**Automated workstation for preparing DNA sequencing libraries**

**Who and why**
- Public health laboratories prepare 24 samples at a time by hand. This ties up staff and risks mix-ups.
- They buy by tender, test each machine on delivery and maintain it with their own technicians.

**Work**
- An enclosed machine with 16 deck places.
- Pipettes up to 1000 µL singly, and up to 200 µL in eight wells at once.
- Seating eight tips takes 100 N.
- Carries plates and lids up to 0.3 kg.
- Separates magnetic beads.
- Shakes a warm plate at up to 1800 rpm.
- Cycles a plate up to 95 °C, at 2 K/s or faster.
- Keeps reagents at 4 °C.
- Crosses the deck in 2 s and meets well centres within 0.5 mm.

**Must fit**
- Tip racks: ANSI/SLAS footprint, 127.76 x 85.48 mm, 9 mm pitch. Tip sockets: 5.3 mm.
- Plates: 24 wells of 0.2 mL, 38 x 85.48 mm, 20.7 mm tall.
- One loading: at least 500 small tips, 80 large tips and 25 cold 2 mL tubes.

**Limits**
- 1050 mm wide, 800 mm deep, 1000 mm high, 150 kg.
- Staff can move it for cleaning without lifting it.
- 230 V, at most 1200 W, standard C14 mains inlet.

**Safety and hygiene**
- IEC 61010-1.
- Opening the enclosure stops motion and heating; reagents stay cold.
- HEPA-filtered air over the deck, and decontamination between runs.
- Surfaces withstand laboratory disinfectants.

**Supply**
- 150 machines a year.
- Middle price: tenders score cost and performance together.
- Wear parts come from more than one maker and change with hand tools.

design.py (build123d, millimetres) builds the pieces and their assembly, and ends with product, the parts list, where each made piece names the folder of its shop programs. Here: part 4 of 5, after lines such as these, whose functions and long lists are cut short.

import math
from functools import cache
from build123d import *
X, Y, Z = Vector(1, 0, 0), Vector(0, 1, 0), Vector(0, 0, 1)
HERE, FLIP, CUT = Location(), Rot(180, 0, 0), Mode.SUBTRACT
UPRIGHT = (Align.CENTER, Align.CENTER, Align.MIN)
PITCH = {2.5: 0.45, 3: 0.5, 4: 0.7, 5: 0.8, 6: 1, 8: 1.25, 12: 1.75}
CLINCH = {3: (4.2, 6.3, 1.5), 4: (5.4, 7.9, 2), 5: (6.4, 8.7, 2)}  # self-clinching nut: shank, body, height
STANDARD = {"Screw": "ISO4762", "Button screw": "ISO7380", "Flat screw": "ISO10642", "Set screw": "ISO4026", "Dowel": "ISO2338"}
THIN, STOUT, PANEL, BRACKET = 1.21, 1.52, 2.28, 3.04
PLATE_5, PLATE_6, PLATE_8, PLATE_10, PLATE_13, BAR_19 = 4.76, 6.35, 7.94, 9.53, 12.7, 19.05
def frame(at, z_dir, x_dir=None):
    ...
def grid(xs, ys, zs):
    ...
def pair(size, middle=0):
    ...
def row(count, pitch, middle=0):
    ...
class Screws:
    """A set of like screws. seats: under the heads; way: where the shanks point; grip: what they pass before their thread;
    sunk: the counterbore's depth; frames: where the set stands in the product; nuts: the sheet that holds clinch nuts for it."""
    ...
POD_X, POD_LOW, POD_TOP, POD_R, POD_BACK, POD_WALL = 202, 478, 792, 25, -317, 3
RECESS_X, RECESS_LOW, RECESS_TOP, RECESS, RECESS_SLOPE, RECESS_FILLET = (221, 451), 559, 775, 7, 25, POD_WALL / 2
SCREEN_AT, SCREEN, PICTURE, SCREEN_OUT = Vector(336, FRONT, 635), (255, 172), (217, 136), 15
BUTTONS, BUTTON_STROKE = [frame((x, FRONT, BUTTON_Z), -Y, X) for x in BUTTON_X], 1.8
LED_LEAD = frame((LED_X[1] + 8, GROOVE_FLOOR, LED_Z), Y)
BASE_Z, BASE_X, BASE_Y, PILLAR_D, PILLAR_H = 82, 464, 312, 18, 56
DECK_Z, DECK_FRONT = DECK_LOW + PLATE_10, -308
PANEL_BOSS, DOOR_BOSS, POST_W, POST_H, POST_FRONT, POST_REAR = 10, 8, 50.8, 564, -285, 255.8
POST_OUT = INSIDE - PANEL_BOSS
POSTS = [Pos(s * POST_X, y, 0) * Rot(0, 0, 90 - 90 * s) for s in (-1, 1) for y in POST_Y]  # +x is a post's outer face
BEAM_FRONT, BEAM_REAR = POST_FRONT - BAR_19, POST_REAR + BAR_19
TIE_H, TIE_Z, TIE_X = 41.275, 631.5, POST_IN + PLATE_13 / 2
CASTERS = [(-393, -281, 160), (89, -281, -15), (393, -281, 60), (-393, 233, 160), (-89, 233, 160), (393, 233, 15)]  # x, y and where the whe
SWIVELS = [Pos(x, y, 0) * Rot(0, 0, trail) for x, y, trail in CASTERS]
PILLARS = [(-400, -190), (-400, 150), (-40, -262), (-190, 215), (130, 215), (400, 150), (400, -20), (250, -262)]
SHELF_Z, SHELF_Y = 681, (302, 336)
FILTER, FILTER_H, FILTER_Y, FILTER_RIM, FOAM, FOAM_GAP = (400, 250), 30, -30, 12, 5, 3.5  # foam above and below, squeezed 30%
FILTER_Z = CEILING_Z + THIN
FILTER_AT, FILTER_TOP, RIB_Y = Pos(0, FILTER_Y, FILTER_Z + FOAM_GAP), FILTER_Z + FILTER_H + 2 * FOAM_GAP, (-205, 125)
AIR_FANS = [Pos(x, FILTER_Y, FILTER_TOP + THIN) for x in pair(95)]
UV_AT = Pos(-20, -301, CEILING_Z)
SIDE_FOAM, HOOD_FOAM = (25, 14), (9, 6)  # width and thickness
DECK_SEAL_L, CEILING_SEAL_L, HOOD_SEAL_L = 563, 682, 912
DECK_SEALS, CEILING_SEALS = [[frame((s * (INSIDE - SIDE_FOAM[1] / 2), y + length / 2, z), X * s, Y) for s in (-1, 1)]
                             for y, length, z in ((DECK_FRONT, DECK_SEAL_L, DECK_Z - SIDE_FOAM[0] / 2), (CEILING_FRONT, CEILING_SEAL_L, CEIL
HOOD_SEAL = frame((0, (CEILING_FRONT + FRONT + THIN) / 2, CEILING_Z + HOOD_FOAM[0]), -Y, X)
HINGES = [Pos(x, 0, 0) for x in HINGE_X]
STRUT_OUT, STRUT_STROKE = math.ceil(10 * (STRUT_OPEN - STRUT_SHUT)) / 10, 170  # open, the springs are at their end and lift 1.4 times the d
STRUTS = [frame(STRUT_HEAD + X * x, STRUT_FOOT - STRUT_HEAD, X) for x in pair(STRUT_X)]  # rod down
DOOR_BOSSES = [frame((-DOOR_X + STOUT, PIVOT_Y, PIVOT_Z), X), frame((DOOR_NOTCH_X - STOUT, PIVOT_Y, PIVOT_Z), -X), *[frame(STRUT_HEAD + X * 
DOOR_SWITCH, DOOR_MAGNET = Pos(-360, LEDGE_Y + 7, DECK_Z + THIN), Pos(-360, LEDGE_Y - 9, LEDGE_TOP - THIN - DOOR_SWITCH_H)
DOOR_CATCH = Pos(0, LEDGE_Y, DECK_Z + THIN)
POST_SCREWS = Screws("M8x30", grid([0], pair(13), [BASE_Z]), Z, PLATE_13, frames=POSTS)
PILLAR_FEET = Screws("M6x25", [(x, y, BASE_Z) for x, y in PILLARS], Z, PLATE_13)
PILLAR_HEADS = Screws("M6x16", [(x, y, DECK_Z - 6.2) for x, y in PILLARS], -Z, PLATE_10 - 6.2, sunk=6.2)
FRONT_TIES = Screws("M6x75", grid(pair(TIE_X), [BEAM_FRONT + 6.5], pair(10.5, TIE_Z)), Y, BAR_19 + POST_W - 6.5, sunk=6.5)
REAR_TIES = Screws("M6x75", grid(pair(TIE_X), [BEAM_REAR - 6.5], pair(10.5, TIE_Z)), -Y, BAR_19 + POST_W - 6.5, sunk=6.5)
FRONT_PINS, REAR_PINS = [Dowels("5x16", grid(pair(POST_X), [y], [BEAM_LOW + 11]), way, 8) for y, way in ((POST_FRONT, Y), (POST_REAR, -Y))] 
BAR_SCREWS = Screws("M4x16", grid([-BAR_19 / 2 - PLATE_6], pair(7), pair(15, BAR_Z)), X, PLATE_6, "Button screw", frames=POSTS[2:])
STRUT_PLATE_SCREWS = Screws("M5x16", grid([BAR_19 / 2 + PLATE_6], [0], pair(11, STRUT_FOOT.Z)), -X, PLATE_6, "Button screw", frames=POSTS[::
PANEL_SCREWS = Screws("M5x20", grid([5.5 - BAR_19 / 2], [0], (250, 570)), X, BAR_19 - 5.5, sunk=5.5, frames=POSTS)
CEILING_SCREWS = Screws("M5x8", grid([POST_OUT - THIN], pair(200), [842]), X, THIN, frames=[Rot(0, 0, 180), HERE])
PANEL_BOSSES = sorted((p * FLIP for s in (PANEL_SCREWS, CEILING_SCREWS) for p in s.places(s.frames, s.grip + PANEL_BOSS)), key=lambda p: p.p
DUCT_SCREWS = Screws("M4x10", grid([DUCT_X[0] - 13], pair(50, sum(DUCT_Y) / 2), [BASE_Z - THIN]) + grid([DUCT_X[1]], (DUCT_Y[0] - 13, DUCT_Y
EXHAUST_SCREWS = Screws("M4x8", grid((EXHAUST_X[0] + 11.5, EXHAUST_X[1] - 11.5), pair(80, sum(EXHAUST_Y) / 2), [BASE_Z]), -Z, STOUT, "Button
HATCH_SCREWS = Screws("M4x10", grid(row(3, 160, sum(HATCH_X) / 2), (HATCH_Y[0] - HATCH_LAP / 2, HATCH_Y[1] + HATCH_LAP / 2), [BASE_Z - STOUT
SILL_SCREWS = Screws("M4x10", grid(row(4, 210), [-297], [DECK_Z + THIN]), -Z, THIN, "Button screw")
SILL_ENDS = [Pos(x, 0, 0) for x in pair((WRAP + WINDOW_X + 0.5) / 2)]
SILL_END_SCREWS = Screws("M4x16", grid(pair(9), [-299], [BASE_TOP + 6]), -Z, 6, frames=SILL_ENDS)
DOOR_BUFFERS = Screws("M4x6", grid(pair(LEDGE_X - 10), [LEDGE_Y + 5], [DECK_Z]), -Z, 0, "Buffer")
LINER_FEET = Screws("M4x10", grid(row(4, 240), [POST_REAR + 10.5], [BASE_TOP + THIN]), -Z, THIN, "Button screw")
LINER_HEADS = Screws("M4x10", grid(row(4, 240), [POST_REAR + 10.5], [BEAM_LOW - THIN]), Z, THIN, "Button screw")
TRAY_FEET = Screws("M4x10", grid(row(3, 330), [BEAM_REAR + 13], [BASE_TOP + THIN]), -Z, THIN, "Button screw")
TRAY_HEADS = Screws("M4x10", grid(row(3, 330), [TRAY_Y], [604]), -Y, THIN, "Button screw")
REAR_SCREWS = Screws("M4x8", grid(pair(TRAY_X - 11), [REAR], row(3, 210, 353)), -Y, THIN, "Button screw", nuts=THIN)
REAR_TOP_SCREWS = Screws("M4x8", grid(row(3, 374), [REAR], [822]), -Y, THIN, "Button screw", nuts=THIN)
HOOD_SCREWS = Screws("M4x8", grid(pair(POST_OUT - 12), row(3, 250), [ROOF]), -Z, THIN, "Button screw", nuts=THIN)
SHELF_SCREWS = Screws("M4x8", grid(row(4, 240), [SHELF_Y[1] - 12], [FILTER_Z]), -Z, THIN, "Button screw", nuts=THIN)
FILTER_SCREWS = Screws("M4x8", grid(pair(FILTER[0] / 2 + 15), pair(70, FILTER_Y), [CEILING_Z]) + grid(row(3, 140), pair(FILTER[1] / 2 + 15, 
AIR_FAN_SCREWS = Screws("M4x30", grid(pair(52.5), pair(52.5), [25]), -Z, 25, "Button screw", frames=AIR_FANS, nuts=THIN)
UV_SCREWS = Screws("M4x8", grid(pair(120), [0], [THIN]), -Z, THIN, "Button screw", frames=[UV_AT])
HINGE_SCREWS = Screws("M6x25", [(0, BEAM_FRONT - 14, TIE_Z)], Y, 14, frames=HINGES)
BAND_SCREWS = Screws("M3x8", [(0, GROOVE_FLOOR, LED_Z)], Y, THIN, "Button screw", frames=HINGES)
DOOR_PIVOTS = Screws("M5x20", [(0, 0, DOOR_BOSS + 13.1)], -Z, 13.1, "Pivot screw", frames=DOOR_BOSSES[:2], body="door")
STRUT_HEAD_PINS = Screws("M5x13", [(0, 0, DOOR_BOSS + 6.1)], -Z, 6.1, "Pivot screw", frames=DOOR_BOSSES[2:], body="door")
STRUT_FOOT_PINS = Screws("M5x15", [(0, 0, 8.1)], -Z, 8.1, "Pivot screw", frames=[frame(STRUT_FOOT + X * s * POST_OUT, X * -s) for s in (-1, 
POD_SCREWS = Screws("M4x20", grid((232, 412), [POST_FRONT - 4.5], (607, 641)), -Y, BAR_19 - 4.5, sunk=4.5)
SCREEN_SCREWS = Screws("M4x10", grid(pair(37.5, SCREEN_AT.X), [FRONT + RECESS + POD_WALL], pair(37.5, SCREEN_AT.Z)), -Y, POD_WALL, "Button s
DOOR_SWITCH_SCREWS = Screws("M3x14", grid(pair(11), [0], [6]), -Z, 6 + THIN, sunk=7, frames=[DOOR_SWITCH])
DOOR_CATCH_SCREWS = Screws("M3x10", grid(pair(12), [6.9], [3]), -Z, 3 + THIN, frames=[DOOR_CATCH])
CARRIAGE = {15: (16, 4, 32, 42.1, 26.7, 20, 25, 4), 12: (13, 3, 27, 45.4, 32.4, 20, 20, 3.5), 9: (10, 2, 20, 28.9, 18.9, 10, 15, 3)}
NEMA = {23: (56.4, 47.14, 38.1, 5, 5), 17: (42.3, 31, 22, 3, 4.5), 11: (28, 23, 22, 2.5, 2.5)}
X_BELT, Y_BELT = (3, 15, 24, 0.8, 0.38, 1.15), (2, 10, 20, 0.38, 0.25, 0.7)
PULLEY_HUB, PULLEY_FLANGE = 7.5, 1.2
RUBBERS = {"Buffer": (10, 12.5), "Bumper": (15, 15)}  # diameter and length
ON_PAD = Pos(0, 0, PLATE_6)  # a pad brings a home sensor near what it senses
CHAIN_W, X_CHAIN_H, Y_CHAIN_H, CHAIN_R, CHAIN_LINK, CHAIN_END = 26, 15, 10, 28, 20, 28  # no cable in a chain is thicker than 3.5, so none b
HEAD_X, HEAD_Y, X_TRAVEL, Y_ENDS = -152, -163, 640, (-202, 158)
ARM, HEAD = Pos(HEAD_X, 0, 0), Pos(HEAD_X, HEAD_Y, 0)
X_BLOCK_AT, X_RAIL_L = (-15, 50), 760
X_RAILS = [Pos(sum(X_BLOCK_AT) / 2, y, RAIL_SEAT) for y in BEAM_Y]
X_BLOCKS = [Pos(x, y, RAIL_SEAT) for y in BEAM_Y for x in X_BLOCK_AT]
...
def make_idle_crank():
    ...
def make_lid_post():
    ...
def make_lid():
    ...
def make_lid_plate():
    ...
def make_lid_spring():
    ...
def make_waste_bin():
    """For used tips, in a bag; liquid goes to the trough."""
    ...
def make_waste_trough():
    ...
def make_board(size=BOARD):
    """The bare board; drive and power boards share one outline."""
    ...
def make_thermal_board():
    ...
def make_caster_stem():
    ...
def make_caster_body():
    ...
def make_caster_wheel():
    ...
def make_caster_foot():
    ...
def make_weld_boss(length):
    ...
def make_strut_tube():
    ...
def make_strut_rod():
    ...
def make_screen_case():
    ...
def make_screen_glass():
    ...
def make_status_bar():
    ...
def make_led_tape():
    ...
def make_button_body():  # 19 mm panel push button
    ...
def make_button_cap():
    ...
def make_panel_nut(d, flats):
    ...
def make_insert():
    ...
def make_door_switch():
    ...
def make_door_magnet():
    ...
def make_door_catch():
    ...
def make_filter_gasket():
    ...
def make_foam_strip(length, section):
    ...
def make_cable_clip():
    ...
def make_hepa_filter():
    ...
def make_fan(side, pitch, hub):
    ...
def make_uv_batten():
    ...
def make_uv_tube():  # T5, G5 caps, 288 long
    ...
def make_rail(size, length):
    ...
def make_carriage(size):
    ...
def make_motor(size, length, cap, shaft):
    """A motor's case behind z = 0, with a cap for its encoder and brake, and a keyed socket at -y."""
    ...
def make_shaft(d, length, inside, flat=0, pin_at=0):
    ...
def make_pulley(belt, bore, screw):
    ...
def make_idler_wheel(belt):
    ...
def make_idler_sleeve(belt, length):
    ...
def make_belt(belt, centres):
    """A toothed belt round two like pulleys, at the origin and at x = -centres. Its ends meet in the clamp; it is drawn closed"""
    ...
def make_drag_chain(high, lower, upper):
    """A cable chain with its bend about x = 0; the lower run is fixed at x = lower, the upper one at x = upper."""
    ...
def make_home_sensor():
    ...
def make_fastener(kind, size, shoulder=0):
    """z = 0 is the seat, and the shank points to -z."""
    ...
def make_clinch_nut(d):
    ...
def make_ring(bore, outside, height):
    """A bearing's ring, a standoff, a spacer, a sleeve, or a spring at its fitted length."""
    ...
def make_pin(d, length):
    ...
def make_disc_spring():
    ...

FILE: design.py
@cache
def make_lead_nut(size):
    screw, barrel, length, flange_d, flange_h, circle, count, hole = size
    with BuildPart() as nut:
        turned([(screw / 2, -length), (barrel / 2, -length), (barrel / 2, 0), (flange_d / 2, 0), (flange_d / 2, flange_h), (screw / 2, flange_h)])
        with PolarLocations(circle, count, 180 / count):
            Cylinder(hole / 2, flange_h, align=UPRIGHT, mode=CUT)
    return nut.part


@cache
def make_grip_pad():
    with BuildPart() as pad:
        rods([(0, 0, 0)], -Z, PAD_D, PAD)
    return pad.part


@cache
def make_o_ring(bore):
    with BuildPart() as ring:
        Torus((bore + SEAL_CORD) / 2, SEAL_CORD / 2)
    return ring.part


@cache
def make_tip_rack(height):
    """A rack of 96 filter tips on the ANSI/SLAS footprint."""
    x, y = SLAS[0] / 2, SLAS[1] / 2
    with BuildPart() as rack:
        prism("z", rect(*pair(x), *pair(y), 3.5), 0, 20)
        prism("z", rect(*pair(x - 3), *pair(y - 1), 2), 20, height)
        prism("z", rect(*pair(x - 5), *pair(y - 3), 2), 2, height - 2, CUT)
        prism("z", rect(*pair(x - 8), *pair(y - 4.5), 2), height, height + 4)  # the tips' tray, clipped in
        for s in (-1, 1):
            block(-6, 6, s * (y - 5), s * y, height - 7, height + 4)
            for side in pair(x - 10):
                block(side - 2, side + 2, s * (y - 2), s * y, height - 32, height - 24, CUT)
        turned([(0, height + 4), (3.6, height + 4), (3.6, height + TIP_COLLAR), (2.65, height + TIP_COLLAR), (2.65, height + 4.5), (0, height + 4.5)], [Pos(p) for p in grid(row(12, 9), row(8, 9), [0])])
    return rack.part


@cache
def make_pcr_plate():
    x, y, top = WELL_PLATE[0] / 2, WELL_PLATE[1] / 2, RIM_Z - 0.8
    with BuildPart() as plate:
        prism("z", rect(*pair(x), *pair(y), 2), SKIRT_Z, top)
        prism("z", rect(*pair(x - 1.2), *pair(y - 1.2), 1), SKIRT_Z, top - 1.5, CUT)
        rods([p + Z * top for p in WELLS], Z, WELL_D + 0.6, RIM_Z - top)
        wells(0.02, top, Mode.ADD)
        wells(0.4, RIM_Z)
    return plate.part


@cache
def make_sealing_lid():
    """z = 0 is the underside of its pad; its skirts place it on the plate, and the jaws take it by them."""
    x, y = WELL_PLATE[0] / 2, WELL_PLATE[1] / 2
    with BuildPart() as lid:
        prism("z", rect(*pair(x + 1.5), *pair(y + 1.5), 2.5), -4, MAT + MAT_BACK)
        prism("z", rect(*pair(x + 0.3), *pair(y + 0.3), 1.3), -4, MAT, CUT)
        for s in (-1, 1):
            block(s * x, s * (x + 2), *pair(25), -4, MAT + MAT_BACK, CUT)
    return lid.part


@cache
def make_sealing_pad():
    with BuildPart() as pad:
        prism("z", rect(*pair(WELL_BODY[0]), *pair(WELL_BODY[1]), 3), 0, MAT)
    return pad.part


@cache
def make_diamond_pin():
    with BuildPart() as pin:
        add(make_pin(DOWEL, DOWEL_L))
        with PolarLocations(DOWEL / 2, 2):
            block(-0.6, 0.6, *pair(DOWEL / 2), DOWEL_IN, DOWEL_L, CUT)
    return pin.part


@cache
def make_peltier():
    with BuildPart() as element:
        block(*pair(PELTIER / 2), *pair(PELTIER / 2), 0, PELTIER_T)
    return element.part


@cache
def make_shaker_heater():
    with BuildPart() as heater:
        block(*pair(WELL_BODY[0]), *pair(WELL_BODY[1]), -1, 0)
    return heater.part


@cache
def make_lid_heater():
    with BuildPart() as heater:
        block(-14, 14, -22, 22, LID_LOW, LID_LOW + 0.6)
    return heater.part


@cache
def make_lid_motor():
    with BuildPart() as motor:
        prism("z", rect(-17, 17, -31, 17, 3), -38, 0)  # worm gearbox
        prism("x", rect(*pair(NEMA[17][0] / 2, -14), -NEMA[17][0], 0, 4), 17, 65)
        holes([(0, 0, 0)], -Z, 8.1, 20)
        holes([(s.X, s.Y, 0) for s in LID_MOTOR_SCREWS.seats], -Z, 3, 6)
    return motor.part


@cache
def make_unit(name):
    """A cased unit with tapped holes in its back and a step for its terminals at one end, or at both ends of a narrow one."""
    length, width, height = UNITS[name]
    with BuildPart() as unit:
        block(*pair(length / 2), *pair(width / 2), 0, height)
        for s in (-1, 1) if width < 60 else (-1,):
            block(s * (length / 2 - 12), s * length / 2, *pair(width / 2 - 3), height - 10, height, CUT)
        holes([(s.X, s.Y, 0) for s in UNIT_SCREWS[list(UNITS).index(name)].seats], Z, 4, 6)
    return unit.part


@cache
def make_inlet():  # IEC 60320 C14
    with BuildPart() as inlet:
        prism("z", rect(*pair(15.5), *pair(25.75), 2), 0, 3)
        prism("z", rect(*pair(13.6), *pair(23.6), 2), -24, 0)
        prism("z", rect(*pair(25), *pair(6), 5), 0, 3)
        drill(INLET_SCREWS)
        prism("z", [(-12, -21.5), (12, -21.5), (12, -10), (7.5, -5.5), (-7.5, -5.5), (-12, -10)], -14, 3, CUT)
        with Locations((-7, -15.5, -7), (7, -15.5, -7), (0, -11.5, -7)):
            Box(2, 4, 14)
        block(-9.5, 9.5, 7.5, 20.5, 3, 6)  # rocker
    return inlet.part


@cache
def make_earth_lug():
    with BuildPart() as lug:
        turned(rect(2.65, 5, 0, LUG_T))
        block(-9, -4, -2, 2, 0, LUG_T)
        block(-16, -8, -2, 2, 0, 4)
    return lug.part


@cache
def make_bush(d, panel):
    r, end = d / 2 - 0.1, -panel - 5
    with BuildPart() as bush:
        turned([(r - 0.9, end), (r - 0.4, end), (r, end + 0.4), (r, 0), (r + 1.6, 0), (r + 1.6, 1.5, 0.6), (r - 0.9, 1.5, 1)])
        for s in (-1, 1):
            prism("y", [(s * (r - 0.5), -panel), (s * (r + 0.5), -panel), (s * (r - 0.5), end + 0.5)], -1.5, 1.5)  # barbs
    return bush.part


@cache
def make_grommet():
    r = GROMMET / 2
    with BuildPart() as grommet:
        turned([(r - 1, -1.5), (r + 1.5, -1.5, 0.6), (r + 1.5, 0), (r, 0), (r, THIN), (r + 1.5, THIN), (r + 1.5, THIN + 1.5, 0.6), (r - 1, THIN + 1.5)])
    return grommet.part


@cache
def make_edge_guard(length, width, t=THIN):
    """Grommet strip round a slot in so thick a sheet."""
    with BuildPart() as guard:
        for margin, low, high in ((3, -1, 0), (0, 0, t), (3, t, t + 1)):
            with BuildSketch(Plane.XY.offset(low)):
                SlotOverall(length + margin, width + margin)
            extrude(amount=high - low)
        slots("z", [(0, 0)], length - 2, width - 2, -1, t + 1)
    return guard.part


@cache
def make_flat_clamp():
    length, width, height = FLAT_CLAMP
    with BuildPart() as clamp:
        prism("z", rect(*pair(length / 2), *pair(width / 2), 2), 0, height)
        block(*pair(FLAT[0] / 2 + 0.1), *pair(width / 2), 0, FLAT[1] - 0.1, CUT)
        drill(HEAD_CLAMP_SCREWS)
    return clamp.part


@cache
def make_network_port():
    with BuildPart() as port:
        turned([(0, -28), (11, -28), (11, 0), (13.5, 0), (13.5, 2.5), (0, 2.5)])
        block(-6, 6, -5, 5, -12, 2.5, CUT)
    return port.part


def fasteners(piece):
    return [p * FLIP * make_fastener(s.kind, s.size, s.grip if s.kind == "Guide screw" else 0) for s in Screws.sets if s.piece == piece for p in s.places(s.frames)]


def dowels(piece):
    return [p * make_pin(s.d, s.length) for s in Screws.sets if s.piece == piece for p in s.places(s.frames)]

def clinch_nuts(d):
    return [p * make_clinch_nut(d) for s in Screws.sets if s.nuts and s.d == d for p in s.places(s.frames, s.grip + s.nuts)]


def at_channels(z, *tools):
    return [HEAD * PIPETTORS[k] * Pos(p) for k in tools for p in channels(k, z)]


if __name__ == "__main__":
    shaker_bearings = [SHAKER * f * Pos(0, 0, SHAKER_FLOOR - 5) for f in IDLE_CRANKS] + [SHAKER * f * Pos(0, 0, TABLE_Z[0]) for f in CRANK_PINS]
    home_sensors = [X_SENSOR, ARM * Y_SENSOR * ON_PAD, *[HEAD * f for f in Z_SENSORS], *P_SENSOR_SCREWS.frames, HEAD * GRIP_SENSOR * ON_PAD]
    loom_guards = [frame((x, y, z), Y, X) for y in (POST_REAR, BEAM_REAR) for x, z in LOOM_SLOTS]
    assembly = Compound(children=[
        HERE * make_base_plate(),  # Base plate-1
        *[Pos(x, y, 0) * make_caster_stem() for x, y, _ in CASTERS],  # Caster stem
        *[f * make_caster_body() for f in SWIVELS],  # Caster body
        *[f * make_caster_wheel() for f in SWIVELS],  # Caster wheel
        *[f * make_caster_foot() for f in SWIVELS],  # Caster foot
        HERE * make_air_duct(),  # Air duct-1
        HERE * make_fan_tray(),  # Fan tray-1
        HERE * make_exhaust_guide(),  # Exhaust guide-1
        *[Pos(x, y, 0) * make_deck_pillar() for x, y in PILLARS],  # Deck pillar
        *[f * make_post() for f in POSTS],  # Post
        *[Pos(x, 0, 0) * make_side_beam() for x in pair(TIE_X)],  # Side beam
        HERE * make_side_bar(),  # Side bar-1
        HERE * make_front_beam(),  # Front beam-1
        HERE * make_rear_beam(),  # Rear beam-1
        HERE * make_left_panel(),  # Left panel-1
        HERE * make_right_panel(),  # Right panel-1
        *[f * make_weld_boss(PANEL_BOSS) for f in (*PANEL_BOSSES, *EARTH_BOSSES.values())],  # Panel boss
        HERE * make_left_pane(),  # Left pane-1
        HERE * make_right_pane(),  # Right pane-1
        HERE * make_hood(),  # Hood-1
        HERE * make_band(),  # Band-1
        HERE * make_led_tape(),  # LED tape-1
        HERE * make_light_strip(),  # Light strip-1
        HERE * make_sill(),  # Sill-1
        *[f * make_sill_end() for f in SILL_ENDS],  # Sill end
        HERE * make_liner(),  # Liner-1
        HERE * make_rear_panel(),  # Rear panel-1
        HERE * make_ceiling(),  # Ceiling-1
        *[Pos(0, y, FILTER_Z) * make_ceiling_rib() for y in RIB_Y],  # Ceiling rib
        HERE * make_chain_shelf(),  # Chain shelf-1
        *[f * make_foam_strip(DECK_SEAL_L, SIDE_FOAM) for f in DECK_SEALS],  # Deck seal
        *[f * make_foam_strip(CEILING_SEAL_L, SIDE_FOAM) for f in CEILING_SEALS],  # Ceiling seal
        HOOD_SEAL * make_foam_strip(HOOD_SEAL_L, HOOD_FOAM),  # Hood seal-1
        FILTER_AT * make_hepa_filter(),  # HEPA filter-1
        *[FILTER_AT * Pos(0, 0, z) * make_filter_gasket() for z in pair((FILTER_H + FOAM_GAP) / 2, FILTER_H / 2)],  # Filter gasket
        HERE * make_filter_hood(),  # Filter hood-1
        *[f * make_fan(120, 105, 40) for f in AIR_FANS],  # Air fan
        UV_AT * make_uv_batten(),  # UV batten-1
        UV_AT * make_uv_tube(),  # UV tube-1

        HERE * make_door(),  # Door-1
        HERE * make_door_pane(),  # Door pane-1
        *[f * make_weld_boss(DOOR_BOSS) for f in DOOR_BOSSES],  # Door boss
        HERE * make_door_ledge(),  # Door ledge-1
        HERE * make_door_frame(),  # Door frame-1
        DOOR_CATCH * make_door_catch(),  # Door catch-1
        DOOR_MAGNET * make_door_magnet(),  # Door magnet-1
        DOOR_SWITCH * make_door_switch(),  # Door switch-1
        *[f * make_hinge_bracket() for f in HINGES],  # Hinge bracket
        *[Pos(x, 0, 0) * make_strut_plate() for x in pair(POST_OUT + PLATE_6 / 2)],  # Strut plate
        *[f * make_ring(6.4, 12, 1.6) for f in STRUT_FOOT_PINS.frames],  # Strut washer
        *[f * make_strut_tube() for f in STRUTS],  # Gas spring tube
        *[f * make_strut_rod() for f in STRUTS],  # Gas spring rod

        HERE * make_pod(),  # Pod-1
        *[frame((s.X, BEAM_FRONT, s.Z), Y) * make_insert() for s in POD_SCREWS.seats],  # Insert
        Pos(SCREEN_AT) * make_screen_case(),  # Screen case-1
        Pos(SCREEN_AT) * make_screen_glass(),  # Screen glass-1
        HERE * make_status_bar(),  # Status bar-1
        POD_CLIP * make_cable_clip(),  # Cable clip-1
        *[f * make_button_body() for f in BUTTONS],  # Button body
        BUTTONS[0] * make_button_cap(),  # Stop cap-1
        BUTTONS[1] * make_button_cap(),  # Start cap-1
        *[f * Pos(0, 0, -POD_WALL) * Rot(0, 0, 30) * make_panel_nut(19, 22) for f in BUTTONS],  # Button nut

        *[f * make_rail(15, X_RAIL_L) for f in X_RAILS],  # X rail
        *[ARM * f * make_carriage(15) for f in X_BLOCKS],  # X carriage
        *[f * make_x_stop() for f in X_STOPS],  # X stop
        HERE * make_x_motor_plate(),  # X motor plate-1
        X_MOTOR * make_motor(23, 76, 20, 8),  # X motor-1
        X_MOTOR * make_shaft(8, 30, 60, 23),  # X shaft-1
        X_PULLEY * make_pulley(X_BELT, 8, 4),  # X pulley-1
        HERE * make_x_idler_plate(),  # X idler plate-1
        X_IDLER * make_idler_sleeve(X_BELT, X_IDLER_SCREW.grip),  # X idler sleeve-1
        X_IDLER * make_idler_wheel(X_BELT),  # X idler-1
        Pos(X_MOTOR_X, X_BELT_Y, X_BELT_Z) * make_belt(X_BELT, X_CENTRES),  # X belt-1
        X_CHAIN * make_drag_chain(X_CHAIN_H, X_CHAIN_FIXED - X_CHAIN_BEND, HEAD_X + X_CHAIN_END - X_CHAIN_BEND),  # X drag chain-1
        *[f * make_home_sensor() for f in home_sensors],  # Home sensor
        *[f * make_sensor_pad() for f in (ARM * Y_SENSOR, HEAD * GRIP_SENSOR)],  # Sensor pad

        ARM * make_front_foot(),  # Front foot-1
        ARM * make_rear_foot(),  # Rear foot-1
        ARM * make_y_beam(),  # Y beam-1
        ARM * make_belt_hanger(),  # Belt hanger-1
        ARM * frame((sum(HANGER_X) / 2, X_BELT_BACK, X_BELT_Z), Y, X) * make_x_belt_clamp(),  # X belt clamp-1
        ARM * make_x_chain_bracket(),  # X chain bracket-1
        ARM * Y_RAIL * make_rail(15, Y_RAIL_L),  # Y rail-1
        *[HEAD * f * make_carriage(15) for f in Y_BLOCKS],  # Y carriage
        *[ARM * f * make_y_stop() for f in Y_STOPS],  # Y stop
        ARM * make_y_motor_bracket(),  # Y motor bracket-1
        ARM * Y_MOTOR * Rot(0, 0, 180) * make_motor(17, 48, 18, 5),  # Y motor-1
        ARM * Y_MOTOR * make_shaft(5, 24, 40, 20),  # Y shaft-1
        ARM * Y_PULLEY * make_pulley(Y_BELT, 5, 3),  # Y pulley-1
        ARM * make_y_idler_bracket(),  # Y idler bracket-1
        ARM * Y_IDLER * make_idler_sleeve(Y_BELT, Y_IDLER_SCREW.grip),  # Y idler sleeve-1
        ARM * Y_IDLER * make_idler_wheel(Y_BELT),  # Y idler-1
        ARM * frame((Y_BELT_X, Y_MOTOR_Y, Y_BELT_Z), X, Y) * make_belt(Y_BELT, Y_CENTRES),  # Y belt-1
        ARM * make_y_chain_tray(),  # Y chain tray-1
        ARM * Y_CHAIN * make_drag_chain(Y_CHAIN_H, Y_CHAIN_FIXED - Y_CHAIN_BEND, HEAD_Y + Y_CHAIN_END - Y_CHAIN_BEND),  # Y drag chain-1

        HEAD * make_cheek_plate(),  # Cheek plate-1
        HEAD * make_back_plate(),  # Back plate-1

        HEAD * make_top_plate(),  # Top plate-1
        HEAD * make_bearing_bar(),  # Bearing bar-1
        HEAD * make_head_cover(),  # Head cover-1
        HEAD * make_y_clamp_block(),  # Y clamp block-1
        HEAD * frame((Y_BELT_X, Y_CLAMP_Y, Y_BELT_BACK), Z, Y) * make_y_belt_clamp(),  # Y belt clamp-1
        HEAD * make_y_chain_bracket(),  # Y chain bracket-1
        HEAD * LEAD_GUARD * make_edge_guard(*LEAD_SLOT, PLATE_6),  # Lead guard-1
        *[HEAD * f * make_flat_clamp() for f in (*HEAD_CLAMPS, *TOOL_CLAMPS)],  # Flat cable clamp
        *[HEAD * f * make_rail(12, Z_RAIL_L) for f in Z_RAILS],  # Z rail
        *[HEAD * f * Z_BLOCK * make_carriage(12) for f in SLIDES],  # Z carriage
        *[HEAD * f * make_z_slide() for f in SLIDES],  # Z slide
        *[HEAD * f * make_motor(17, 48, 30, 8) for f in Z_MOTORS],  # Z motor
        *[HEAD * f * make_shaft(8, Z_SCREW_L, 40) for f in Z_MOTORS],  # Z lead screw
        *[HEAD * f * Z_NUT * make_lead_nut(Z_NUT_SIZE) for f in SLIDES],  # Z nut
        *[HEAD * f * make_ring(11, 16, 5) for f in Z_BEARINGS],  # Z bearing outer ring
        *[HEAD * f * make_ring(8, 10.6, 5) for f in Z_BEARINGS],  # Z bearing inner ring

        *[HEAD * f * make_pipettor_plate() for f in PIPETTORS],  # Pipettor plate
        *[HEAD * f * make_piston_motor_mount() for f in PIPETTORS],  # Piston motor mount
        *[HEAD * f * P_MOTOR * make_motor(11, SMALL_MOTOR_L, 14, 5) for f in PIPETTORS],  # Piston motor
        *[HEAD * f * P_MOTOR * make_shaft(5, P_SCREW_L, SMALL_MOTOR_L - 8) for f in PIPETTORS],  # Piston lead screw
        *[HEAD * f * P_NUT * make_lead_nut(P_NUT_SIZE) for f in PIPETTORS],  # Piston nut
        *[HEAD * f * P_RAIL * make_rail(9, P_RAIL_L) for f in PIPETTORS],  # Ram rail
        *[HEAD * f * P_BLOCK * make_carriage(9) for f in PIPETTORS],  # Ram carriage
        HEAD * PIPETTORS[0] * make_eight_block(),  # Eight block-1
        HEAD * PIPETTORS[0] * make_eight_seal_plate(),  # Eight seal plate-1
        HEAD * PIPETTORS[0] * make_eight_ram(),  # Eight ram-1
        HEAD * PIPETTORS[0] * make_eight_ejector(),  # Eight ejector-1
        HEAD * PIPETTORS[1] * make_single_block(),  # Single block-1
        HEAD * PIPETTORS[1] * make_single_seal_plate(),  # Single seal plate-1
        HEAD * PIPETTORS[1] * make_single_ram(),  # Single ram-1
        HEAD * PIPETTORS[1] * make_single_ejector(),  # Single ejector-1
        *[f * make_small_piston() for f in at_channels(RAM_Z + PISTON_GRIP - PISTON_L, 0)],  # Small piston
        *[f * make_large_piston() for f in at_channels(RAM_Z + PISTON_GRIP - PISTON_L, 1)],  # Large piston
        *[f * make_o_ring(PISTON_D[0]) for f in at_channels(BLOCK_TOP - GLAND[1] / 2, 0)],  # Small piston seal
        *[f * make_o_ring(PISTON_D[1]) for f in at_channels(BLOCK_TOP - GLAND[1] / 2, 1)],  # Large piston seal
        *[f * make_nozzle() for f in at_channels(0, 0, 1)],  # Nozzle
        *[f * make_o_ring(3) for f in at_channels(BLOCK_LOW + 0.7 * SEAL_CORD, 0, 1)],  # Nozzle seal
        *[f * Pos(0, 0, z) * make_o_ring(3.5) for f in at_channels(0, 0, 1) for z in NOSE_RINGS],  # Tip seal
        *[HEAD * f * Pos(p + Z * SPRING_SEAT) * make_ejector_spring() for f in PIPETTORS for p in ROD_AT],  # Ejector spring

        HEAD * make_gripper_plate(),  # Gripper plate-1
        HEAD * GRIP_RAIL * make_rail(9, GRIP_RAIL_L),  # Jaw rail-1
        *[HEAD * f * make_carriage(9) for f in JAW_BLOCKS],  # Jaw carriage
        HEAD * make_front_finger(),  # Front finger-1
        HEAD * make_rear_finger(),  # Rear finger-1
        *[HEAD * f * make_grip_pad() for f in GRIP_PADS],  # Grip pad
        *[HEAD * f * make_rack() for f in RACKS],  # Rack
        HEAD * PINION * make_pinion(),  # Pinion-1
        HEAD * GRIP_MOUNT * make_grip_motor_mount(),  # Grip motor mount-1
        HEAD * GRIP_MOTOR * make_motor(11, SMALL_MOTOR_L, 30, 5),  # Grip motor-1
        HEAD * GRIP_MOTOR * make_shaft(5, 20, SMALL_MOTOR_L - 8, 15),  # Grip shaft-1

        HERE * make_deck(),  # Deck-1
        *[Pos(p - Z * DOWEL_IN) * make_pin(DOWEL, DOWEL_L) for p in DOWELS],  # Dowel
        *[Pos(p - Z * DOWEL_IN) * make_diamond_pin() for p in DIAMOND_PINS],  # Diamond pin
        *[f * make_tip_nest() for f in NESTS],  # Tip nest
        *[f * Pos(0, 0, NEST_FLOOR) * make_tip_rack(RACK_H) for f in NESTS[:-1]],  # Tip rack
        NESTS[-1] * Pos(0, 0, NEST_FLOOR) * make_tip_rack(TALL_RACK_H),  # Tall tip rack-1
        *[f * make_fan(*SMALL_FAN) for f in SINK_FANS],  # Sink fan
        CYCLER_FAN * make_fan(*LARGE_FAN),  # Cycler fan-1
        *[f * make_heat_sink() for f in COOLERS],  # Heat sink
        CYCLER * make_cycler_sink(),  # Cycler sink-1
        *[f * make_sink_gasket() for f in STATIONS],  # Sink gasket
        *[f * Pos(0, y, 0) * make_peltier() for f in ELEMENT_SEATS[:-1] for y in PELTIER_Y],  # Peltier element
        *[ELEMENT_SEATS[-1] * Pos(0, y, 0) * make_peltier() for y in PELTIER_Y],  # Cycler element
        *[f * make_peltier_gasket() for f in ELEMENT_SEATS],  # Peltier gasket
        *[f * make_tube_block() for f in REAGENTS],  # Tube block
        SAMPLES * make_plate_block(),  # Plate block-1
        CYCLER * make_cycler_block(),  # Cycler block-1
        *[f * Pos(0, 0, 1) * make_pin(2, 12) for f in THERMISTORS],  # Thermistor
        *[f * Pos(0, 0, 0.5) * make_pin(4, 8.5) for f in THERMAL_FUSES],  # Thermal fuse
        *[f * Pos(0, 0, FLANGE_TOP) * make_collar_seal() for f in COOLERS],  # Collar seal
        CYCLER * Pos(0, 0, CYCLER_FLANGE_TOP) * make_cycler_seal(),  # Cycler seal-1
        *[f * make_collar() for f in COOLERS],  # Collar
        CYCLER * make_cycler_collar(),  # Cycler collar-1
        *[f * make_collar_gasket() for f in STATIONS],  # Collar gasket
        CYCLER * make_plate_lifter(),  # Plate lifter-1
        *[CYCLER * Pos(p) * make_lifter_spring() for p in LIFT_SPRINGS],  # Lifter spring
        *[f * Pos(s.X, s.Y, DISC_SEAT) * make_disc_spring() for f in STATIONS for s in STATION_SCREWS.seats],  # Disc spring
        STACKER * make_plate_stand(),  # Plate stand-1
        MAGNET * make_magnet_stand(),  # Magnet stand-1
        *[MAGNET * Pos(p) * make_pin(4, 8) for p in MAGNETS],  # Bead magnet
        *[f * make_guide_fin() for f in GUIDES],  # Guide fin
        *[f * make_pcr_plate() for f in PCR_PLATES],  # PCR plate
        *[f * make_sealing_lid() for f in SEALING_LIDS],  # Sealing lid
        *[f * make_sealing_pad() for f in SEALING_LIDS],  # Sealing pad
        HERE * make_waste_bin(),  # Waste bin-1
        HERE * make_waste_trough(),  # Waste trough-1

        SHAKER * make_shaker_base(),  # Shaker base-1
        SHAKER * SHAKER_MOTOR * make_motor(17, 22, 0, 5),  # Shaker motor-1
        SHAKER * SHAKER_MOTOR * make_shaft(5, 18, 16, 10),  # Shaker shaft-1
        SHAKER * make_drive_crank(),  # Drive crank-1
        *[SHAKER * f * make_idle_crank() for f in IDLE_CRANKS],  # Idle crank
        *[f * make_ring(9, 16, 5) for f in shaker_bearings],  # Shaker bearing outer ring
        *[f * make_ring(5, 8.5, 5) for f in shaker_bearings],  # Shaker bearing inner ring
        SHAKER * make_shaker_table(),  # Shaker table-1
        *[SHAKER * Pos(s.X, s.Y, TABLE_Z[1]) * make_ring(3.2, 8, HOT_STAND.position.Z - TABLE_Z[1]) for s in TABLE_SCREWS.seats],  # Heat spacer
        SHAKER * make_shaker_kerb(),  # Shaker kerb-1
        SHAKER * HOT_STAND * make_shaker_stand(),  # Shaker stand-1
        SHAKER * HOT_STAND * make_shaker_heater(),  # Shaker heater-1

        *[CYCLER * f * make_lid_post() for f in LID_POSTS],  # Lid post
        CYCLER * LID_MOTOR * make_lid_motor(),  # Lid motor-1
        CYCLER * LID_MOTOR * make_shaft(8, 24, 18, pin_at=LID_MOTOR.position.Y - CROSS_PIN.seats[0].Y),  # Lid shaft-1
        CYCLER * frame(LID_HINGE - Y * (LID_HALF + 8.5), Y) * make_pin(8, 20),  # Lid pin-1
        CYCLER * make_lid(),  # Lid-1
        CYCLER * make_lid_plate(),  # Lid plate-1
        CYCLER * make_lid_heater(),  # Lid heater-1
        *[CYCLER * Pos(p) * make_lid_spring() for p in LID_SPRINGS],  # Lid spring

        HERE * make_electronics_tray(),  # Electronics tray-1
        UNIT_AT["Heat supply"] * make_unit("Heat supply"),  # Heat supply-1
        UNIT_AT["Motion supply"] * make_unit("Motion supply"),  # Motion supply-1
        UNIT_AT["Mains filter"] * make_unit("Mains filter"),  # Mains filter-1
        UNIT_AT["UV ballast"] * make_unit("UV ballast"),  # UV ballast-1
        *[f * make_ring(3, CLINCH[3][0], STANDOFF) for f in TRAY_STANDOFFS],  # Standoff
        TRAY_BOARDS[0] * make_board(),  # Power board-1
        *[f * make_board() for f in (TRAY_BOARDS[1], *[HEAD * b for b in HEAD_BOARDS])],  # Drive board
        *[f * make_thermal_board() for f in TRAY_BOARDS[2:]],  # Thermal board
        *[f * make_earth_lug() for f in (*BASE_LUGS, BEAM_LUG, *PANEL_LUGS)],  # Earth lug
        *[f * make_bush(*LARGE_BUSH) for f in LARGE_BUSHES],  # Large bush
        *[Pos(x, y, DECK_Z) * make_bush(*SMALL_BUSH) for x, y in DECK_HOLES],  # Small bush
        *[f * make_grommet() for f in (LED_LEAD, Pos(UV_LEAD))],  # Grommet
        *[f * make_edge_guard(*LOOM_SLOT) for f in loom_guards],  # Loom guard
        *[Pos(x, X_CHAIN_Y, SHELF_Z) * make_edge_guard(*SHELF_SLOT) for x in SHELF_SLOTS],  # Shelf guard
        *[f * Pos(SINK_LEAD + Z * (SINK_TOP - SINK_BASE)) * make_ring(*SLEEVE, SINK_BASE) for f in COOLERS],  # Lead sleeve
        SHAKER * Pos(HEATER_LEAD) * make_ring(*SLEEVE, SINK_BASE),  # Lead sleeve-5
        *[HEAD * p * Pos(MOUNT_LEAD + Z * (MOUNT_T - SINK_BASE) / 2) * make_ring(*SLEEVE, SINK_BASE) for p in PIPETTORS],  # Lead sleeve
        CYCLER * Pos(CYCLER_LEAD + Z * (SINK_TOP - SINK_BASE)) * make_ring(*SLEEVE, PEDESTAL_TOP - SINK_TOP + SINK_BASE),  # Cycler sleeve-1
        INLET_AT * make_inlet_bracket(),  # Inlet bracket-1
        PORT_AT * make_port_bracket(),  # Port bracket-1
        INLET_AT * make_inlet(),  # Mains inlet-1
        PORT_AT * make_network_port(),  # Network port-1
        PORT_AT * Pos(0, 0, -THIN) * make_panel_nut(22, 27),  # Port nut-1

        *clinch_nuts(3),  # Clinch nut M3
        *clinch_nuts(4),  # Clinch nut M4
        *clinch_nuts(5),  # Clinch nut M5
        *fasteners("Screw M2.5x8"),  # Screw M2.5x8
        *fasteners("Screw M2.5x10"),  # Screw M2.5x10
        *fasteners("Screw M3x5"),  # Screw M3x5
        *fasteners("Screw M3x6"),  # Screw M3x6
        *fasteners("Screw M3x8"),  # Screw M3x8
        *fasteners("Screw M3x10"),  # Screw M3x10
        *fasteners("Screw M3x12"),  # Screw M3x12
        *fasteners("Screw M3x14"),  # Screw M3x14
        *fasteners("Screw M3x16"),  # Screw M3x16
        *fasteners("Screw M3x20"),  # Screw M3x20
        *fasteners("Screw M4x10"),  # Screw M4x10
        *fasteners("Screw M4x12"),  # Screw M4x12
        *fasteners("Screw M4x14"),  # Screw M4x14
        *fasteners("Screw M4x16"),  # Screw M4x16
        *fasteners("Screw M4x20"),  # Screw M4x20
        *fasteners("Screw M5x8"),  # Screw M5x8
        *fasteners("Screw M5x10"),  # Screw M5x10
        *fasteners("Screw M5x12"),  # Screw M5x12
        *fasteners("Screw M5x16"),  # Screw M5x16
        *fasteners("Screw M5x20"),  # Screw M5x20
        *fasteners("Screw M5x30"),  # Screw M5x30
        *fasteners("Screw M5x35"),  # Screw M5x35
        *fasteners("Screw M6x16"),  # Screw M6x16
        *fasteners("Screw M6x25"),  # Screw M6x25
        *fasteners("Screw M6x75"),  # Screw M6x75
        *fasteners("Screw M8x30"),  # Screw M8x30
        *fasteners("Buffer M4x6"),  # Buffer M4x6
        *fasteners("Bumper M4x6"),  # Bumper M4x6
        *fasteners("Button screw M3x6"),  # Button screw M3x6
        *fasteners("Button screw M3x8"),  # Button screw M3x8
        *fasteners("Button screw M4x5"),  # Button screw M4x5
        *fasteners("Button screw M4x8"),  # Button screw M4x8
        *fasteners("Button screw M4x10"),  # Button screw M4x10
        *fasteners("Button screw M4x16"),  # Button screw M4x16
        *fasteners("Button screw M4x30"),  # Button screw M4x30
        *fasteners("Button screw M5x16"),  # Button screw M5x16
        *fasteners("Flat screw M3x8"),  # Flat screw M3x8
        *fasteners("Guide screw M3x14"),  # Guide screw M3x14
        *fasteners("Guide screw M3x20"),  # Guide screw M3x20
        *fasteners("Guide screw M3x65"),  # Guide screw M3x65
        *fasteners("Long spacer M3x6"),  # Long spacer M3x6
        *fasteners("Pivot screw M5x13"),  # Pivot screw M5x13
        *fasteners("Pivot screw M5x15"),  # Pivot screw M5x15
        *fasteners("Pivot screw M5x20"),  # Pivot screw M5x20
        *fasteners("Set screw M3x3"),  # Set screw M3x3
        *fasteners("Set screw M3x4"),  # Set screw M3x4
        *fasteners("Set screw M4x4"),  # Set screw M4x4
        *fasteners("Short spacer M3x6"),  # Short spacer M3x6
        *dowels("Dowel 3x8"),  # Dowel 3x8
        *dowels("Dowel 3x12"),  # Dowel 3x12
        *dowels("Dowel 3x16"),  # Dowel 3x16
        *dowels("Dowel 3x24"),  # Dowel 3x24
        *dowels("Dowel 5x16"),  # Dowel 5x16
        *dowels("Dowel 6x18"),  # Dowel 6x18
    ])

    def named(piece, count=1, first=1):
        return [f"{piece}-{first + k}" for k in range(count)]

    def one(*pieces, k=1):
        return [f"{piece}-{k}" for piece in pieces]

    def made(material, finish, *names):
        return {name: {"folder": name.lower().replace(" ", "_"), "material": material, "finish": finish} for name in names}

    def unit(description, **parts):
        """The parts of one bought unit, each as (material, finish, grams) and its threads."""
        return {name.replace("_", " "): {"bought": description, "material": p[0], "finish": p[1], "grams": p[2], **({"threads": list(p[3:])} if p[3:] else {})} for name, p in parts.items()}

    def thread(d, start, way, length, male=False, pitch=None):
        return {"male": male, "d": d, "pitch": pitch or PITCH[d], "from": Vector(start), "to": Vector(start) + way * length}

    def carriage(size, grams):
        top, along, across, deep = CARRIAGE[size][0], *CARRIAGE[size][5:]
        return ("bearing steel", "ground steel", grams, *[thread(3, p, -Z, deep) for p in grid(pair(along / 2), pair(across / 2), [top])])

    def motor(size, grams):
        return ("mild steel S235", "black paint", grams, *[thread(NEMA[size][3], p, -Z, NEMA[size][4]) for p in grid(*[pair(NEMA[size][1] / 2)] * 2, [0]) if size < 23])

    def steel(grams):
        return "stainless steel 304", "stainless steel", grams

    def fastener(s):
        if s.kind in STANDARD:
            return {"bought": f"{STANDARD[s.kind]} {s.size}"}
        description, material, finish, grams, length = {
            "Pivot screw": ("shoulder screw, 6 shoulder", *steel(6), 6.9), "Guide screw": ("shoulder screw, 4 shoulder", *steel(round(1.4 + s.length / 10, 1)), s.length - s.grip),
            **{kind: (f"rubber buffer {d} x {long} with stud", "rubber", "black rubber", round(d * d * long / 600), s.length) for kind, (d, long) in RUBBERS.items()},
            **{kind: (f"hexagon standoff {long} long, male and female", "brass C360", "nickel", long / 5, s.length) for kind, long in SPACERS.items()}}[s.kind]
        inside = [thread(s.d, Z * SPACERS[s.kind], -Z, 6)] if s.kind in SPACERS else []
        return {"bought": f"{description}, {s.size}", "material": material, "finish": finish, "grams": grams, "threads": [thread(s.d, Z * -s.length, Z, length, True), *inside]}

    AL, AL_SHEET, SHEET, WHITE, GREY, ANODISED = "aluminium 6061-T6", "aluminium 5052-H32", "steel DC01", "#f6f6f8 paint", "#a9adb2 paint", "anodised aluminium"
    pieces = {
        **made(AL, ANODISED, "Base plate", "Deck pillar", "Post", "Side beam", "Side bar", "Front beam", "Rear beam", "Hinge bracket", "Strut plate", "X motor plate", "X idler plate",
               "Front foot", "Rear foot", "Y beam", "Belt hanger", "X belt clamp", "Y belt clamp", "Cheek plate", "Back plate", "Top plate", "Bearing bar", "Y clamp block", "Z slide",
               "Pipettor plate", "Piston motor mount", "Eight block", "Single block", "Eight ram", "Single ram", "Gripper plate", "Grip motor mount", "Deck", "Tip nest", "Tube block", "Plate block",
               "Plate stand", "Magnet stand", "Shaker stand", "Shaker base", "Shaker table", "Lid post", "Lid plate", "Sensor pad", "X stop", "Y stop", "Cycler block"),
        **made("aluminium 6063-T6", "black anodised aluminium", "Heat sink", "Cycler sink"), **made(AL, "black anodised aluminium", "Lid"), **made(AL, WHITE, "Door frame"),
        **made(SHEET, WHITE, "Left panel", "Right panel", "Hood", "Band", "Sill", "Door", "Door ledge", "Rear panel", "Air duct"),
        **made(SHEET, GREY, "Liner", "Ceiling", "Ceiling rib", "Chain shelf"),
        **made("galvanised steel DX51D", "zinc steel", "Electronics tray", "Filter hood", "Fan tray", "Exhaust guide", "X chain bracket", "Y chain bracket", "Y chain tray", "Inlet bracket", "Port bracket"),
        **made(AL_SHEET, "#dfe2e6 paint", "Head cover", "Waste bin"),
        **made(AL_SHEET, ANODISED, "Y motor bracket", "Y idler bracket", "Front finger", "Rear finger", "Guide fin", "Plate lifter", "Shaker kerb"),
        **made("stainless steel 304", "stainless steel", "Eight ejector", "Single ejector", "Ejector spring", "Lid spring", "Lifter spring"),
        **made("acetal (POM)", "white plastic", "Eight seal plate", "Single seal plate"),
        **made("stainless steel 303", "stainless steel", "Nozzle", "Small piston", "Large piston", "Idle crank"),
        **made("brass C360", "brass", "Rack", "Pinion", "Drive crank"),
        **made("silicone", "#b5532a rubber", "Peltier gasket", "Collar seal", "Cycler seal"), **made("foam", "#3a3a3c rubber", "Sink gasket", "Collar gasket"),
        **made("phenolic laminate", "#34373b plastic", "Collar", "Cycler collar"),
        **made("PC", "#9db7cc clear", "Left pane", "Right pane", "Door pane"),  # hard-coated sheet, as is the light strip
        **made("PC", "#0a58f5 plastic", "Light strip"),
        **made("PC-ABS", "#a8a8aa plastic", "Pod"), **made("PA12", WHITE, "Sill end"), **made("PP", "#dfe2e6 plastic", "Waste trough"),
        **made("FR4", "green plastic", "Power board", "Drive board", "Thermal board"),

        **unit("levelling caster, 50 wheel, M12 stem, 250 kg", Caster_stem=("mild steel S235", "zinc steel", 150, thread(12, Z * BASE_Z, Z, 12, True)), Caster_body=("aluminium A380", "#d9d9d6 paint", 260),
               Caster_wheel=("PA6", "#2e2e30 plastic", 50), Caster_foot=("rubber NBR", "#3a3a3c rubber", 70)),
        **unit("weld boss M5, 12 x 10", Panel_boss=("mild steel S235", WHITE, 7, thread(5, Z * 0, Z, PANEL_BOSS))),
        **unit("weld boss M5, 12 x 8", Door_boss=("mild steel S235", WHITE, 6, thread(5, Z * 0, Z, DOOR_BOSS))),
        **unit(f"gas spring with eyes 6/15, stroke {STRUT_STROKE}, 60 N", Gas_spring_tube=("mild steel S235", "#d9d9d6 paint", 110), Gas_spring_rod=("steel C45", "chrome", 55)),
        **unit("magnetic catch 32 x 13, 30 N", Door_catch=("PA6", "white plastic", 9)),
        **unit("coded magnetic door switch, two contacts, 24 V, 8 mm range", Door_switch=("ABS", "#8c9094 plastic", 15)), **unit("coded magnet for the door switch", Door_magnet=("ABS", "#8c9094 plastic", 12)),
        **unit("10.1 inch touch panel computer with CAN and Ethernet, 24 V 15 W, VESA 75", Screen_glass=("glass", "#0b3f9e plastic", 75),
               Screen_case=("ABS", "#17181c plastic", 900, *[thread(4, p, -Y, 9) for p in grid(pair(37.5), [RECESS], pair(37.5))])),
        **unit("LED light bar 152 x 6, 24 V 1 W", Status_bar=("PC", "#2fa4e6 plastic", 5)), **unit("LED tape, blue, 24 V 6 W, 600 long", LED_tape=("PET", "white plastic", 8)),
        **unit("panel push button 19 mm, two changeover contacts, 24 V 2 A", Button_body=(*steel(22), thread(19, Z * -16, Z, 16, True, 1)), Stop_cap=steel(2), Start_cap=("PC", "#c4d98a plastic", 1)),
        **unit("panel nut M19 x 1", Button_nut=("brass C360", "nickel", 3, thread(19, Z * 0, -Z, 3, pitch=1))),
        **unit("HEPA panel filter H13, 400 x 250 x 30, aluminium frame with foam gaskets", HEPA_filter=(AL, ANODISED, 650), Filter_gasket=("foam", "#3a3a3c rubber", 6)),
        **unit("fan 120 x 25, 24 V 6 W", Air_fan=("PBT-GF30", "black plastic", 160)), **unit("fan 60 x 25, 24 V 3 W", Sink_fan=("PBT-GF30", "black plastic", 60)),
        **unit("fan 92 x 25, 24 V 6 W", Cycler_fan=("PBT-GF30", "black plastic", 110)), **unit("self-adhesive cable clip 28 x 12", Cable_clip=("PA6", "white plastic", 1.2)),
        **{name: unit(f"self-adhesive EPDM foam strip {wide} x {thick}, {long} long", part=("foam", "#3a3a3c rubber", round(wide * thick * long / 8000)))["part"] for name, (wide, thick), long in (
            ("Deck seal", SIDE_FOAM, DECK_SEAL_L), ("Ceiling seal", SIDE_FOAM, CEILING_SEAL_L), ("Hood seal", HOOD_FOAM, HOOD_SEAL_L))},
        **unit("UV-C batten with T5 tube, 8 W", UV_batten=(AL, ANODISED, 150, *[thread(4, (s.X, 0, 0), -Z, 9) for s in UV_SCREWS.seats]), UV_tube=("glass", "clear", 30)),

        **unit(f"profile rail, miniature 15, {X_RAIL_L} long, with two carriages", X_rail=("bearing steel", "ground steel", 805), X_carriage=carriage(15, 59)),
        **unit(f"profile rail, miniature 15, {Y_RAIL_L} long, with two carriages", Y_rail=("bearing steel", "ground steel", 530), Y_carriage=carriage(15, 59)),
        **unit(f"profile rail and carriage, miniature 12 long type, {Z_RAIL_L} long", Z_rail=("bearing steel", "ground steel", 152), Z_carriage=carriage(12, 54)),
        **unit(f"profile rail and carriage, miniature 9, {P_RAIL_L} long", Ram_rail=("bearing steel", "ground steel", 27), Ram_carriage=carriage(9, 16)),
        **unit(f"profile rail, miniature 9, {GRIP_RAIL_L} long, with two carriages", Jaw_rail=("bearing steel", "ground steel", 44), Jaw_carriage=carriage(9, 16)),
        **unit("stepper motor NEMA 23 x 76 with encoder, 24 V 2.8 A, 1.9 N m", X_motor=motor(23, 1115), X_shaft=steel(35)),
        **unit("stepper motor NEMA 17 x 48 with encoder, 24 V 1.7 A, 0.5 N m", Y_motor=motor(17, 400), Y_shaft=steel(10)),
        **unit("lead screw stepper motor NEMA 17 x 48, Tr8 x 8, with brake and encoder, 24 V 1.7 A, 0.5 N m", Z_motor=motor(17, 480), Z_lead_screw=steel(115), Z_nut=("brass C360", "brass", 13)),
        **unit("lead screw stepper motor NEMA 11 x 51, 5 x 2, with encoder, 24 V 0.7 A, 0.12 N m", Piston_motor=motor(11, 200), Piston_lead_screw=steel(17), Piston_nut=("acetal (POM)", "black plastic", 2)),
        **unit("stepper motor NEMA 11 x 51 with encoder and spring-applied brake, 24 V 0.7 A, 0.12 N m", Grip_motor=motor(11, 260), Grip_shaft=steel(9)),
        **unit("brushless motor NEMA 17 x 22 with driver and parking sensor, 24 V 15 W, 0.06 N m", Shaker_motor=motor(17, 200), Shaker_shaft=steel(5)),
        **unit("worm gear stepper motor NEMA 17, 50:1, self-locking, with home switch, 24 V 1.7 A, 6 N m", Lid_shaft=steel(16), Lid_motor=("zinc", "black paint", 560, *[thread(3, (s.X, s.Y, 0), -Z, 6) for s in LID_MOTOR_SCREWS.seats])),
        **unit("timing pulley HTD 3M, 24 teeth, 15 wide, bore 8", X_pulley=(AL, "aluminium", 22, thread(4, (0, 4, PULLEY_HUB / 2), Y, 4))),
        **unit("timing pulley GT2, 20 teeth, 10 wide, bore 5", Y_pulley=(AL, "aluminium", 7, thread(3, (0, 2.5, PULLEY_HUB / 2), Y, 4))),
        **unit("toothed idler HTD 3M, 24 teeth, on ball bearings", X_idler=(AL, "aluminium", 20), X_idler_sleeve=steel(12)),
        **unit("toothed idler GT2, 20 teeth, on ball bearings", Y_idler=(AL, "aluminium", 5), Y_idler_sleeve=steel(9)),
        **unit("timing belt HTD 3M, 15 wide, open, 1770 long", X_belt=("rubber", "black rubber", 65)), **unit("timing belt GT2, 10 wide, open, 1170 long", Y_belt=("rubber", "black rubber", 15)),
        **unit("drag chain 15 x 26, radius 28, with end links and tie combs", X_drag_chain=("PA6", "black plastic", 130)), **unit("drag chain 10 x 26, radius 28, with end links and tie combs", Y_drag_chain=("PA6", "black plastic", 65)),
        **unit("flat inductive home sensor for all metals, 24 V, 4 mm range", Home_sensor=("PBT-GF30", "black plastic", 4)),

        **unit("Peltier element 40 x 40 for cycling to 150 C, 12 V 4 A", Peltier_element=("ceramic", "white plastic", 24)), **unit("thermistor probe 10k, 2 x 12", Thermistor=steel(0.25)),
        **unit("Peltier element 40 x 40 for cycling to 150 C, 12 V 8 A", Cycler_element=("ceramic", "white plastic", 27)),
        **unit("disc spring DIN 2093 A, 8 x 4.2 x 0.4, 210 N", Disc_spring=("spring steel", "blackened steel", 0.11)),
        **unit("thermal fuse 4 x 8.5, 133 C, 10 A", Thermal_fuse=("copper", "tin", 0.8)), **unit("ceramic spacer 3.2 x 8 x 7", Heat_spacer=("ceramic", "white plastic", 0.8)),
        **unit("diamond locating pin 4 m6 x 16", Diamond_pin=("stainless steel 420", "ground steel", 1.4)),
        **unit("foil heater 24 V 55 W with thermistor and thermal fuse", Shaker_heater=("silicone", "#b5532a plastic", 6)),
        **unit("foil heater 24 V 25 W with thermistor and thermal fuse", Lid_heater=("silicone", "#b5532a plastic", 2)),
        **unit("rack of 96 filter tips, 200 microlitres", Tip_rack=("PP", "#e6e9ec plastic", 110)), **unit("rack of 96 filter tips, 1000 microlitres", Tall_tip_rack=("PP", "#e6e9ec plastic", 170)),
        **unit("PCR plate, 24 wells of 0.2 mL, half skirt", PCR_plate=("PP", "#eef0f2 plastic", 8)),
        **unit("auto-sealing lid for PCR plates, 24 wells, with silicone pad", Sealing_lid=("PC", "#eef0f2 plastic", 6), Sealing_pad=("silicone", "#eef0f2 rubber", 8)),

        **{name: unit(description, part=(AL_SHEET, "aluminium", grams, *[thread(4, (s.X, s.Y, 0), Z, 6) for s in screws.seats]))["part"] for name, screws, description, grams in zip(UNITS, UNIT_SCREWS, (
            "enclosed power supply 100-240 V, 24 V 25 A 600 W", "enclosed power supply 100-240 V, 24 V 14.6 A 350 W", "mains filter 250 V 16 A", "UV lamp ballast 24 V 8 W"), (950, 760, 190, 60))},
        **unit("cable bush for a 26 hole", Large_bush=("PA6", "black plastic", 1)), **unit("cable bush for a 14 hole", Small_bush=("PA6", "black plastic", 0.7)),
        **unit("glass fibre sleeving 4, 155 C, 7 long", Lead_sleeve=("glass", "white plastic", 0.05)), **unit("glass fibre sleeving 4, 155 C, 15.5 long", Cycler_sleeve=("glass", "white plastic", 0.1)),
        **unit("rubber grommet for a 6 hole", Grommet=("rubber", "black rubber", 0.2)),
        **unit("screw-on clamp for flat cable 16 x 1", Flat_cable_clamp=("PA6", "white plastic", 0.6)), **unit("grommet strip for 6.4 plate, 285 long", Lead_guard=("TPE", "black plastic", 3)),
        **unit("grommet strip for 1.2 sheet, 275 long", Loom_guard=("TPE", "black plastic", 2)), **unit("grommet strip for 1.2 sheet, 125 long", Shelf_guard=("TPE", "black plastic", 1)),
        **unit("ring terminal M5", Earth_lug=("copper", "tin", 1)), **unit("IEC C14 inlet with double-pole switch and fuse T10 A, 250 V, with screw flange", Mains_inlet=("PA6", "black plastic", 35)),
        **unit("RJ45 panel socket, M22", Network_port=("PA6", "black plastic", 18, thread(22, Z * -28, Z, 28, True, 1.5))), **unit("panel nut M22 x 1.5", Port_nut=("PA6", "black plastic", 1, thread(22, Z * 0, -Z, 3, pitch=1.5))),
        **{name: {"bought": size} for name, size in {
            "Z bearing outer ring": "BEARING 688", "Z bearing inner ring": "BEARING 688", "Shaker bearing outer ring": "BEARING 625", "Shaker bearing inner ring": "BEARING 625",
            "Small piston seal": "ORING 3x1", "Large piston seal": "ORING 7x1", "Nozzle seal": "ORING 3x1", "Tip seal": "ORING 3.5x1", "Grip pad": "FOOT 7x3",
            "Dowel": "ISO2338 4x16", "Strut washer": "ISO7089 M6", "Lid pin": "ISO2338 8x20", "Bead magnet": "MAGNET 4x8",
            "Insert": "INSERT M4x8", "Standoff": "STANDOFF M3x8", "Clinch nut M3": "CLINCH M3", "Clinch nut M4": "CLINCH M4", "Clinch nut M5": "CLINCH M5"}.items()},
        **{s.piece: fastener(s) for s in Screws.sets},
    }
    pieces["Nozzle"]["threads"] = [thread(4, Z * (BLOCK_LOW + 1.5), Z, NOZZLE_THREAD - 1.5, True)]
    for k, name in enumerate(("Eight block", "Single block")):
        pieces[name]["threads"] = [thread(4, p, Z, NOZZLE_THREAD) for p in channels(k, BLOCK_LOW + 1.5)]
    for name in ("Tip rack", "Tall tip rack", "PCR plate", "Sealing lid", "Sealing pad"):
        pieces[name]["prop"] = True
    for name in ("Disc spring", "X belt", "Y belt", "X drag chain", "Y drag chain"):  # a chain bends at its links' pins
        pieces[name]["flexible"] = True

    TOOLS, SIDES, NOZZLE_PARTS = Z_BODIES[1:], ("left", "right"), {"Nozzle": 1, "Nozzle seal": 1, "Tip seal": len(NOSE_RINGS)}

    def on_nozzles(piece, k):
        return named(piece, NOZZLE_PARTS[piece] * len(CHANNELS[k]), 1 + NOZZLE_PARTS[piece] * len(CHANNELS[0]) * k)

    bodies = {
        "frame": ["Base plate-1"],
        "door": [*one("Door", "Door ledge", "Door frame", "Door pane", "Door magnet"), *named("Door boss", 4), "Panel boss-17", "Earth lug-9"],
        **{f"{side} strut": one("Gas spring tube", k=k + 1) for k, side in enumerate(SIDES)},
        **{f"{side} strut rod": one("Gas spring rod", k=k + 1) for k, side in enumerate(SIDES)},
        **{f"caster {k}": one("Caster body", "Caster foot", k=k) for k in range(1, 7)}, **{f"caster wheel {k}": one("Caster wheel", k=k) for k in range(1, 7)},
        "stop button": one("Stop cap"), "start button": one("Start cap"),
        "x rotor": one("X shaft", "X pulley"), "x idler": one("X idler"), "y rotor": one("Y shaft", "Y pulley"), "y idler": one("Y idler"),
        "arm": [*named("X carriage", 4), *named("Y stop", 2), "Home sensor-2", *one("Sensor pad", "Front foot", "Rear foot", "Y beam", "Belt hanger", "X belt clamp", "X chain bracket", "Y rail", "Y motor bracket", "Y motor",
                                                                "Y idler bracket", "Y idler sleeve", "Y belt", "Y chain tray", "Y drag chain")],
        "head": [*named("Y carriage", 2), *named("Z rail", 3), *named("Z motor", 3), *named("Z bearing outer ring", 3), *named("Home sensor", 3, 3), *named("Drive board", 2, 2),
                 *named("Flat cable clamp", 3), *one("Cheek plate", "Back plate", "Top plate", "Bearing bar", "Head cover", "Y clamp block", "Y belt clamp", "Y chain bracket", "Lead guard")],
        **{name: [*one("Z carriage", "Z slide", "Z nut", k=k + 1), f"Flat cable clamp-{k + 4}"] for k, name in enumerate(Z_BODIES)},
        **{f"{name} screw": one("Z lead screw", "Z bearing inner ring", k=k + 1) for k, name in enumerate(Z_BODIES)},
        **{f"{name} piston screw": one("Piston lead screw", k=k + 1) for k, name in enumerate(TOOLS)},
        "eight ram": [*one("Eight ram", "Ram carriage", "Piston nut"), *named("Small piston", 8)], "eight ejector": one("Eight ejector"),
        "single ram": [*one("Single ram", "Large piston"), *one("Ram carriage", "Piston nut", k=2)], "single ejector": one("Single ejector"),
        "front jaw": one("Front finger", "Jaw carriage", "Rack", "Grip pad"), "rear jaw": ["Rear finger-1", *one("Jaw carriage", "Rack", "Grip pad", k=2)], "grip rotor": one("Grip shaft", "Pinion"),
        "crank": [*one("Shaker shaft", "Drive crank"), "Shaker bearing inner ring-3"],
        **{f"idle crank {k}": [*one("Idle crank", "Shaker bearing inner ring", k=k), f"Shaker bearing inner ring-{k + 3}"] for k in (1, 2)},
        "table": [*one("Shaker table", "Shaker stand", "Shaker heater"), "Lead sleeve-5", *named("Heat spacer", 2), *named("Shaker bearing outer ring", 3, 3)],
        "lid": one("Lid", "Lid shaft", "Lid pin"), "lid plate": one("Lid plate", "Lid heater"),
        "plate lifter": ["Plate lifter-1", "PCR plate-4", *one("Sealing lid", "Sealing pad", k=2)],
    }
    bodies["gripper"] += [*one("Gripper plate", "Jaw rail", "Grip motor mount", "Grip motor"), "Home sensor-8", "Sensor pad-2"]
    for k, (name, count) in enumerate(zip(TOOLS, (8, 1))):
        bodies[name] += [*one("Pipettor plate", "Piston motor mount", "Piston motor", "Ram rail", k=k + 1), *one(f"{name.title()} block", f"{name.title()} seal plate"), *one("Home sensor", "Lead sleeve", k=6 + k),
                         *named(("Small piston seal", "Large piston seal")[k], count), *[copy for piece in NOZZLE_PARTS for copy in on_nozzles(piece, k)]]
        bodies[f"{name} ejector"] += named("Ejector spring", 2, 1 + 2 * k)
    bodies["lid"] += named("Lid spring", 2)
    for s in Screws.sets:
        for k, body in enumerate(s.bodies):
            bodies[body] += s.of(k) + (s.nut_names if len(s.bodies) == 1 else [])

    NUT_SHEETS = {REAR_SCREWS: "Electronics tray", REAR_TOP_SCREWS: "Ceiling", HOOD_SCREWS: "Ceiling", SHELF_SCREWS: "Chain shelf", FILTER_SCREWS: "Filter hood", AIR_FAN_SCREWS: "Filter hood",
                  X_CHAIN_FOOT: "Chain shelf", X_CHAIN_HEAD: "X chain bracket", Y_CHAIN_FOOT: "Y chain tray", Y_CHAIN_HEAD: "Y chain bracket", Y_IDLER_SCREW: "Y idler bracket", INLET_SCREWS: "Inlet bracket",
                  BRIDGE_SCREWS: "Electronics tray", SINK_FAN_SCREWS: "Fan tray", CYCLER_FAN_SCREWS: "Fan tray", EXHAUST_SCREWS: "Exhaust guide"}
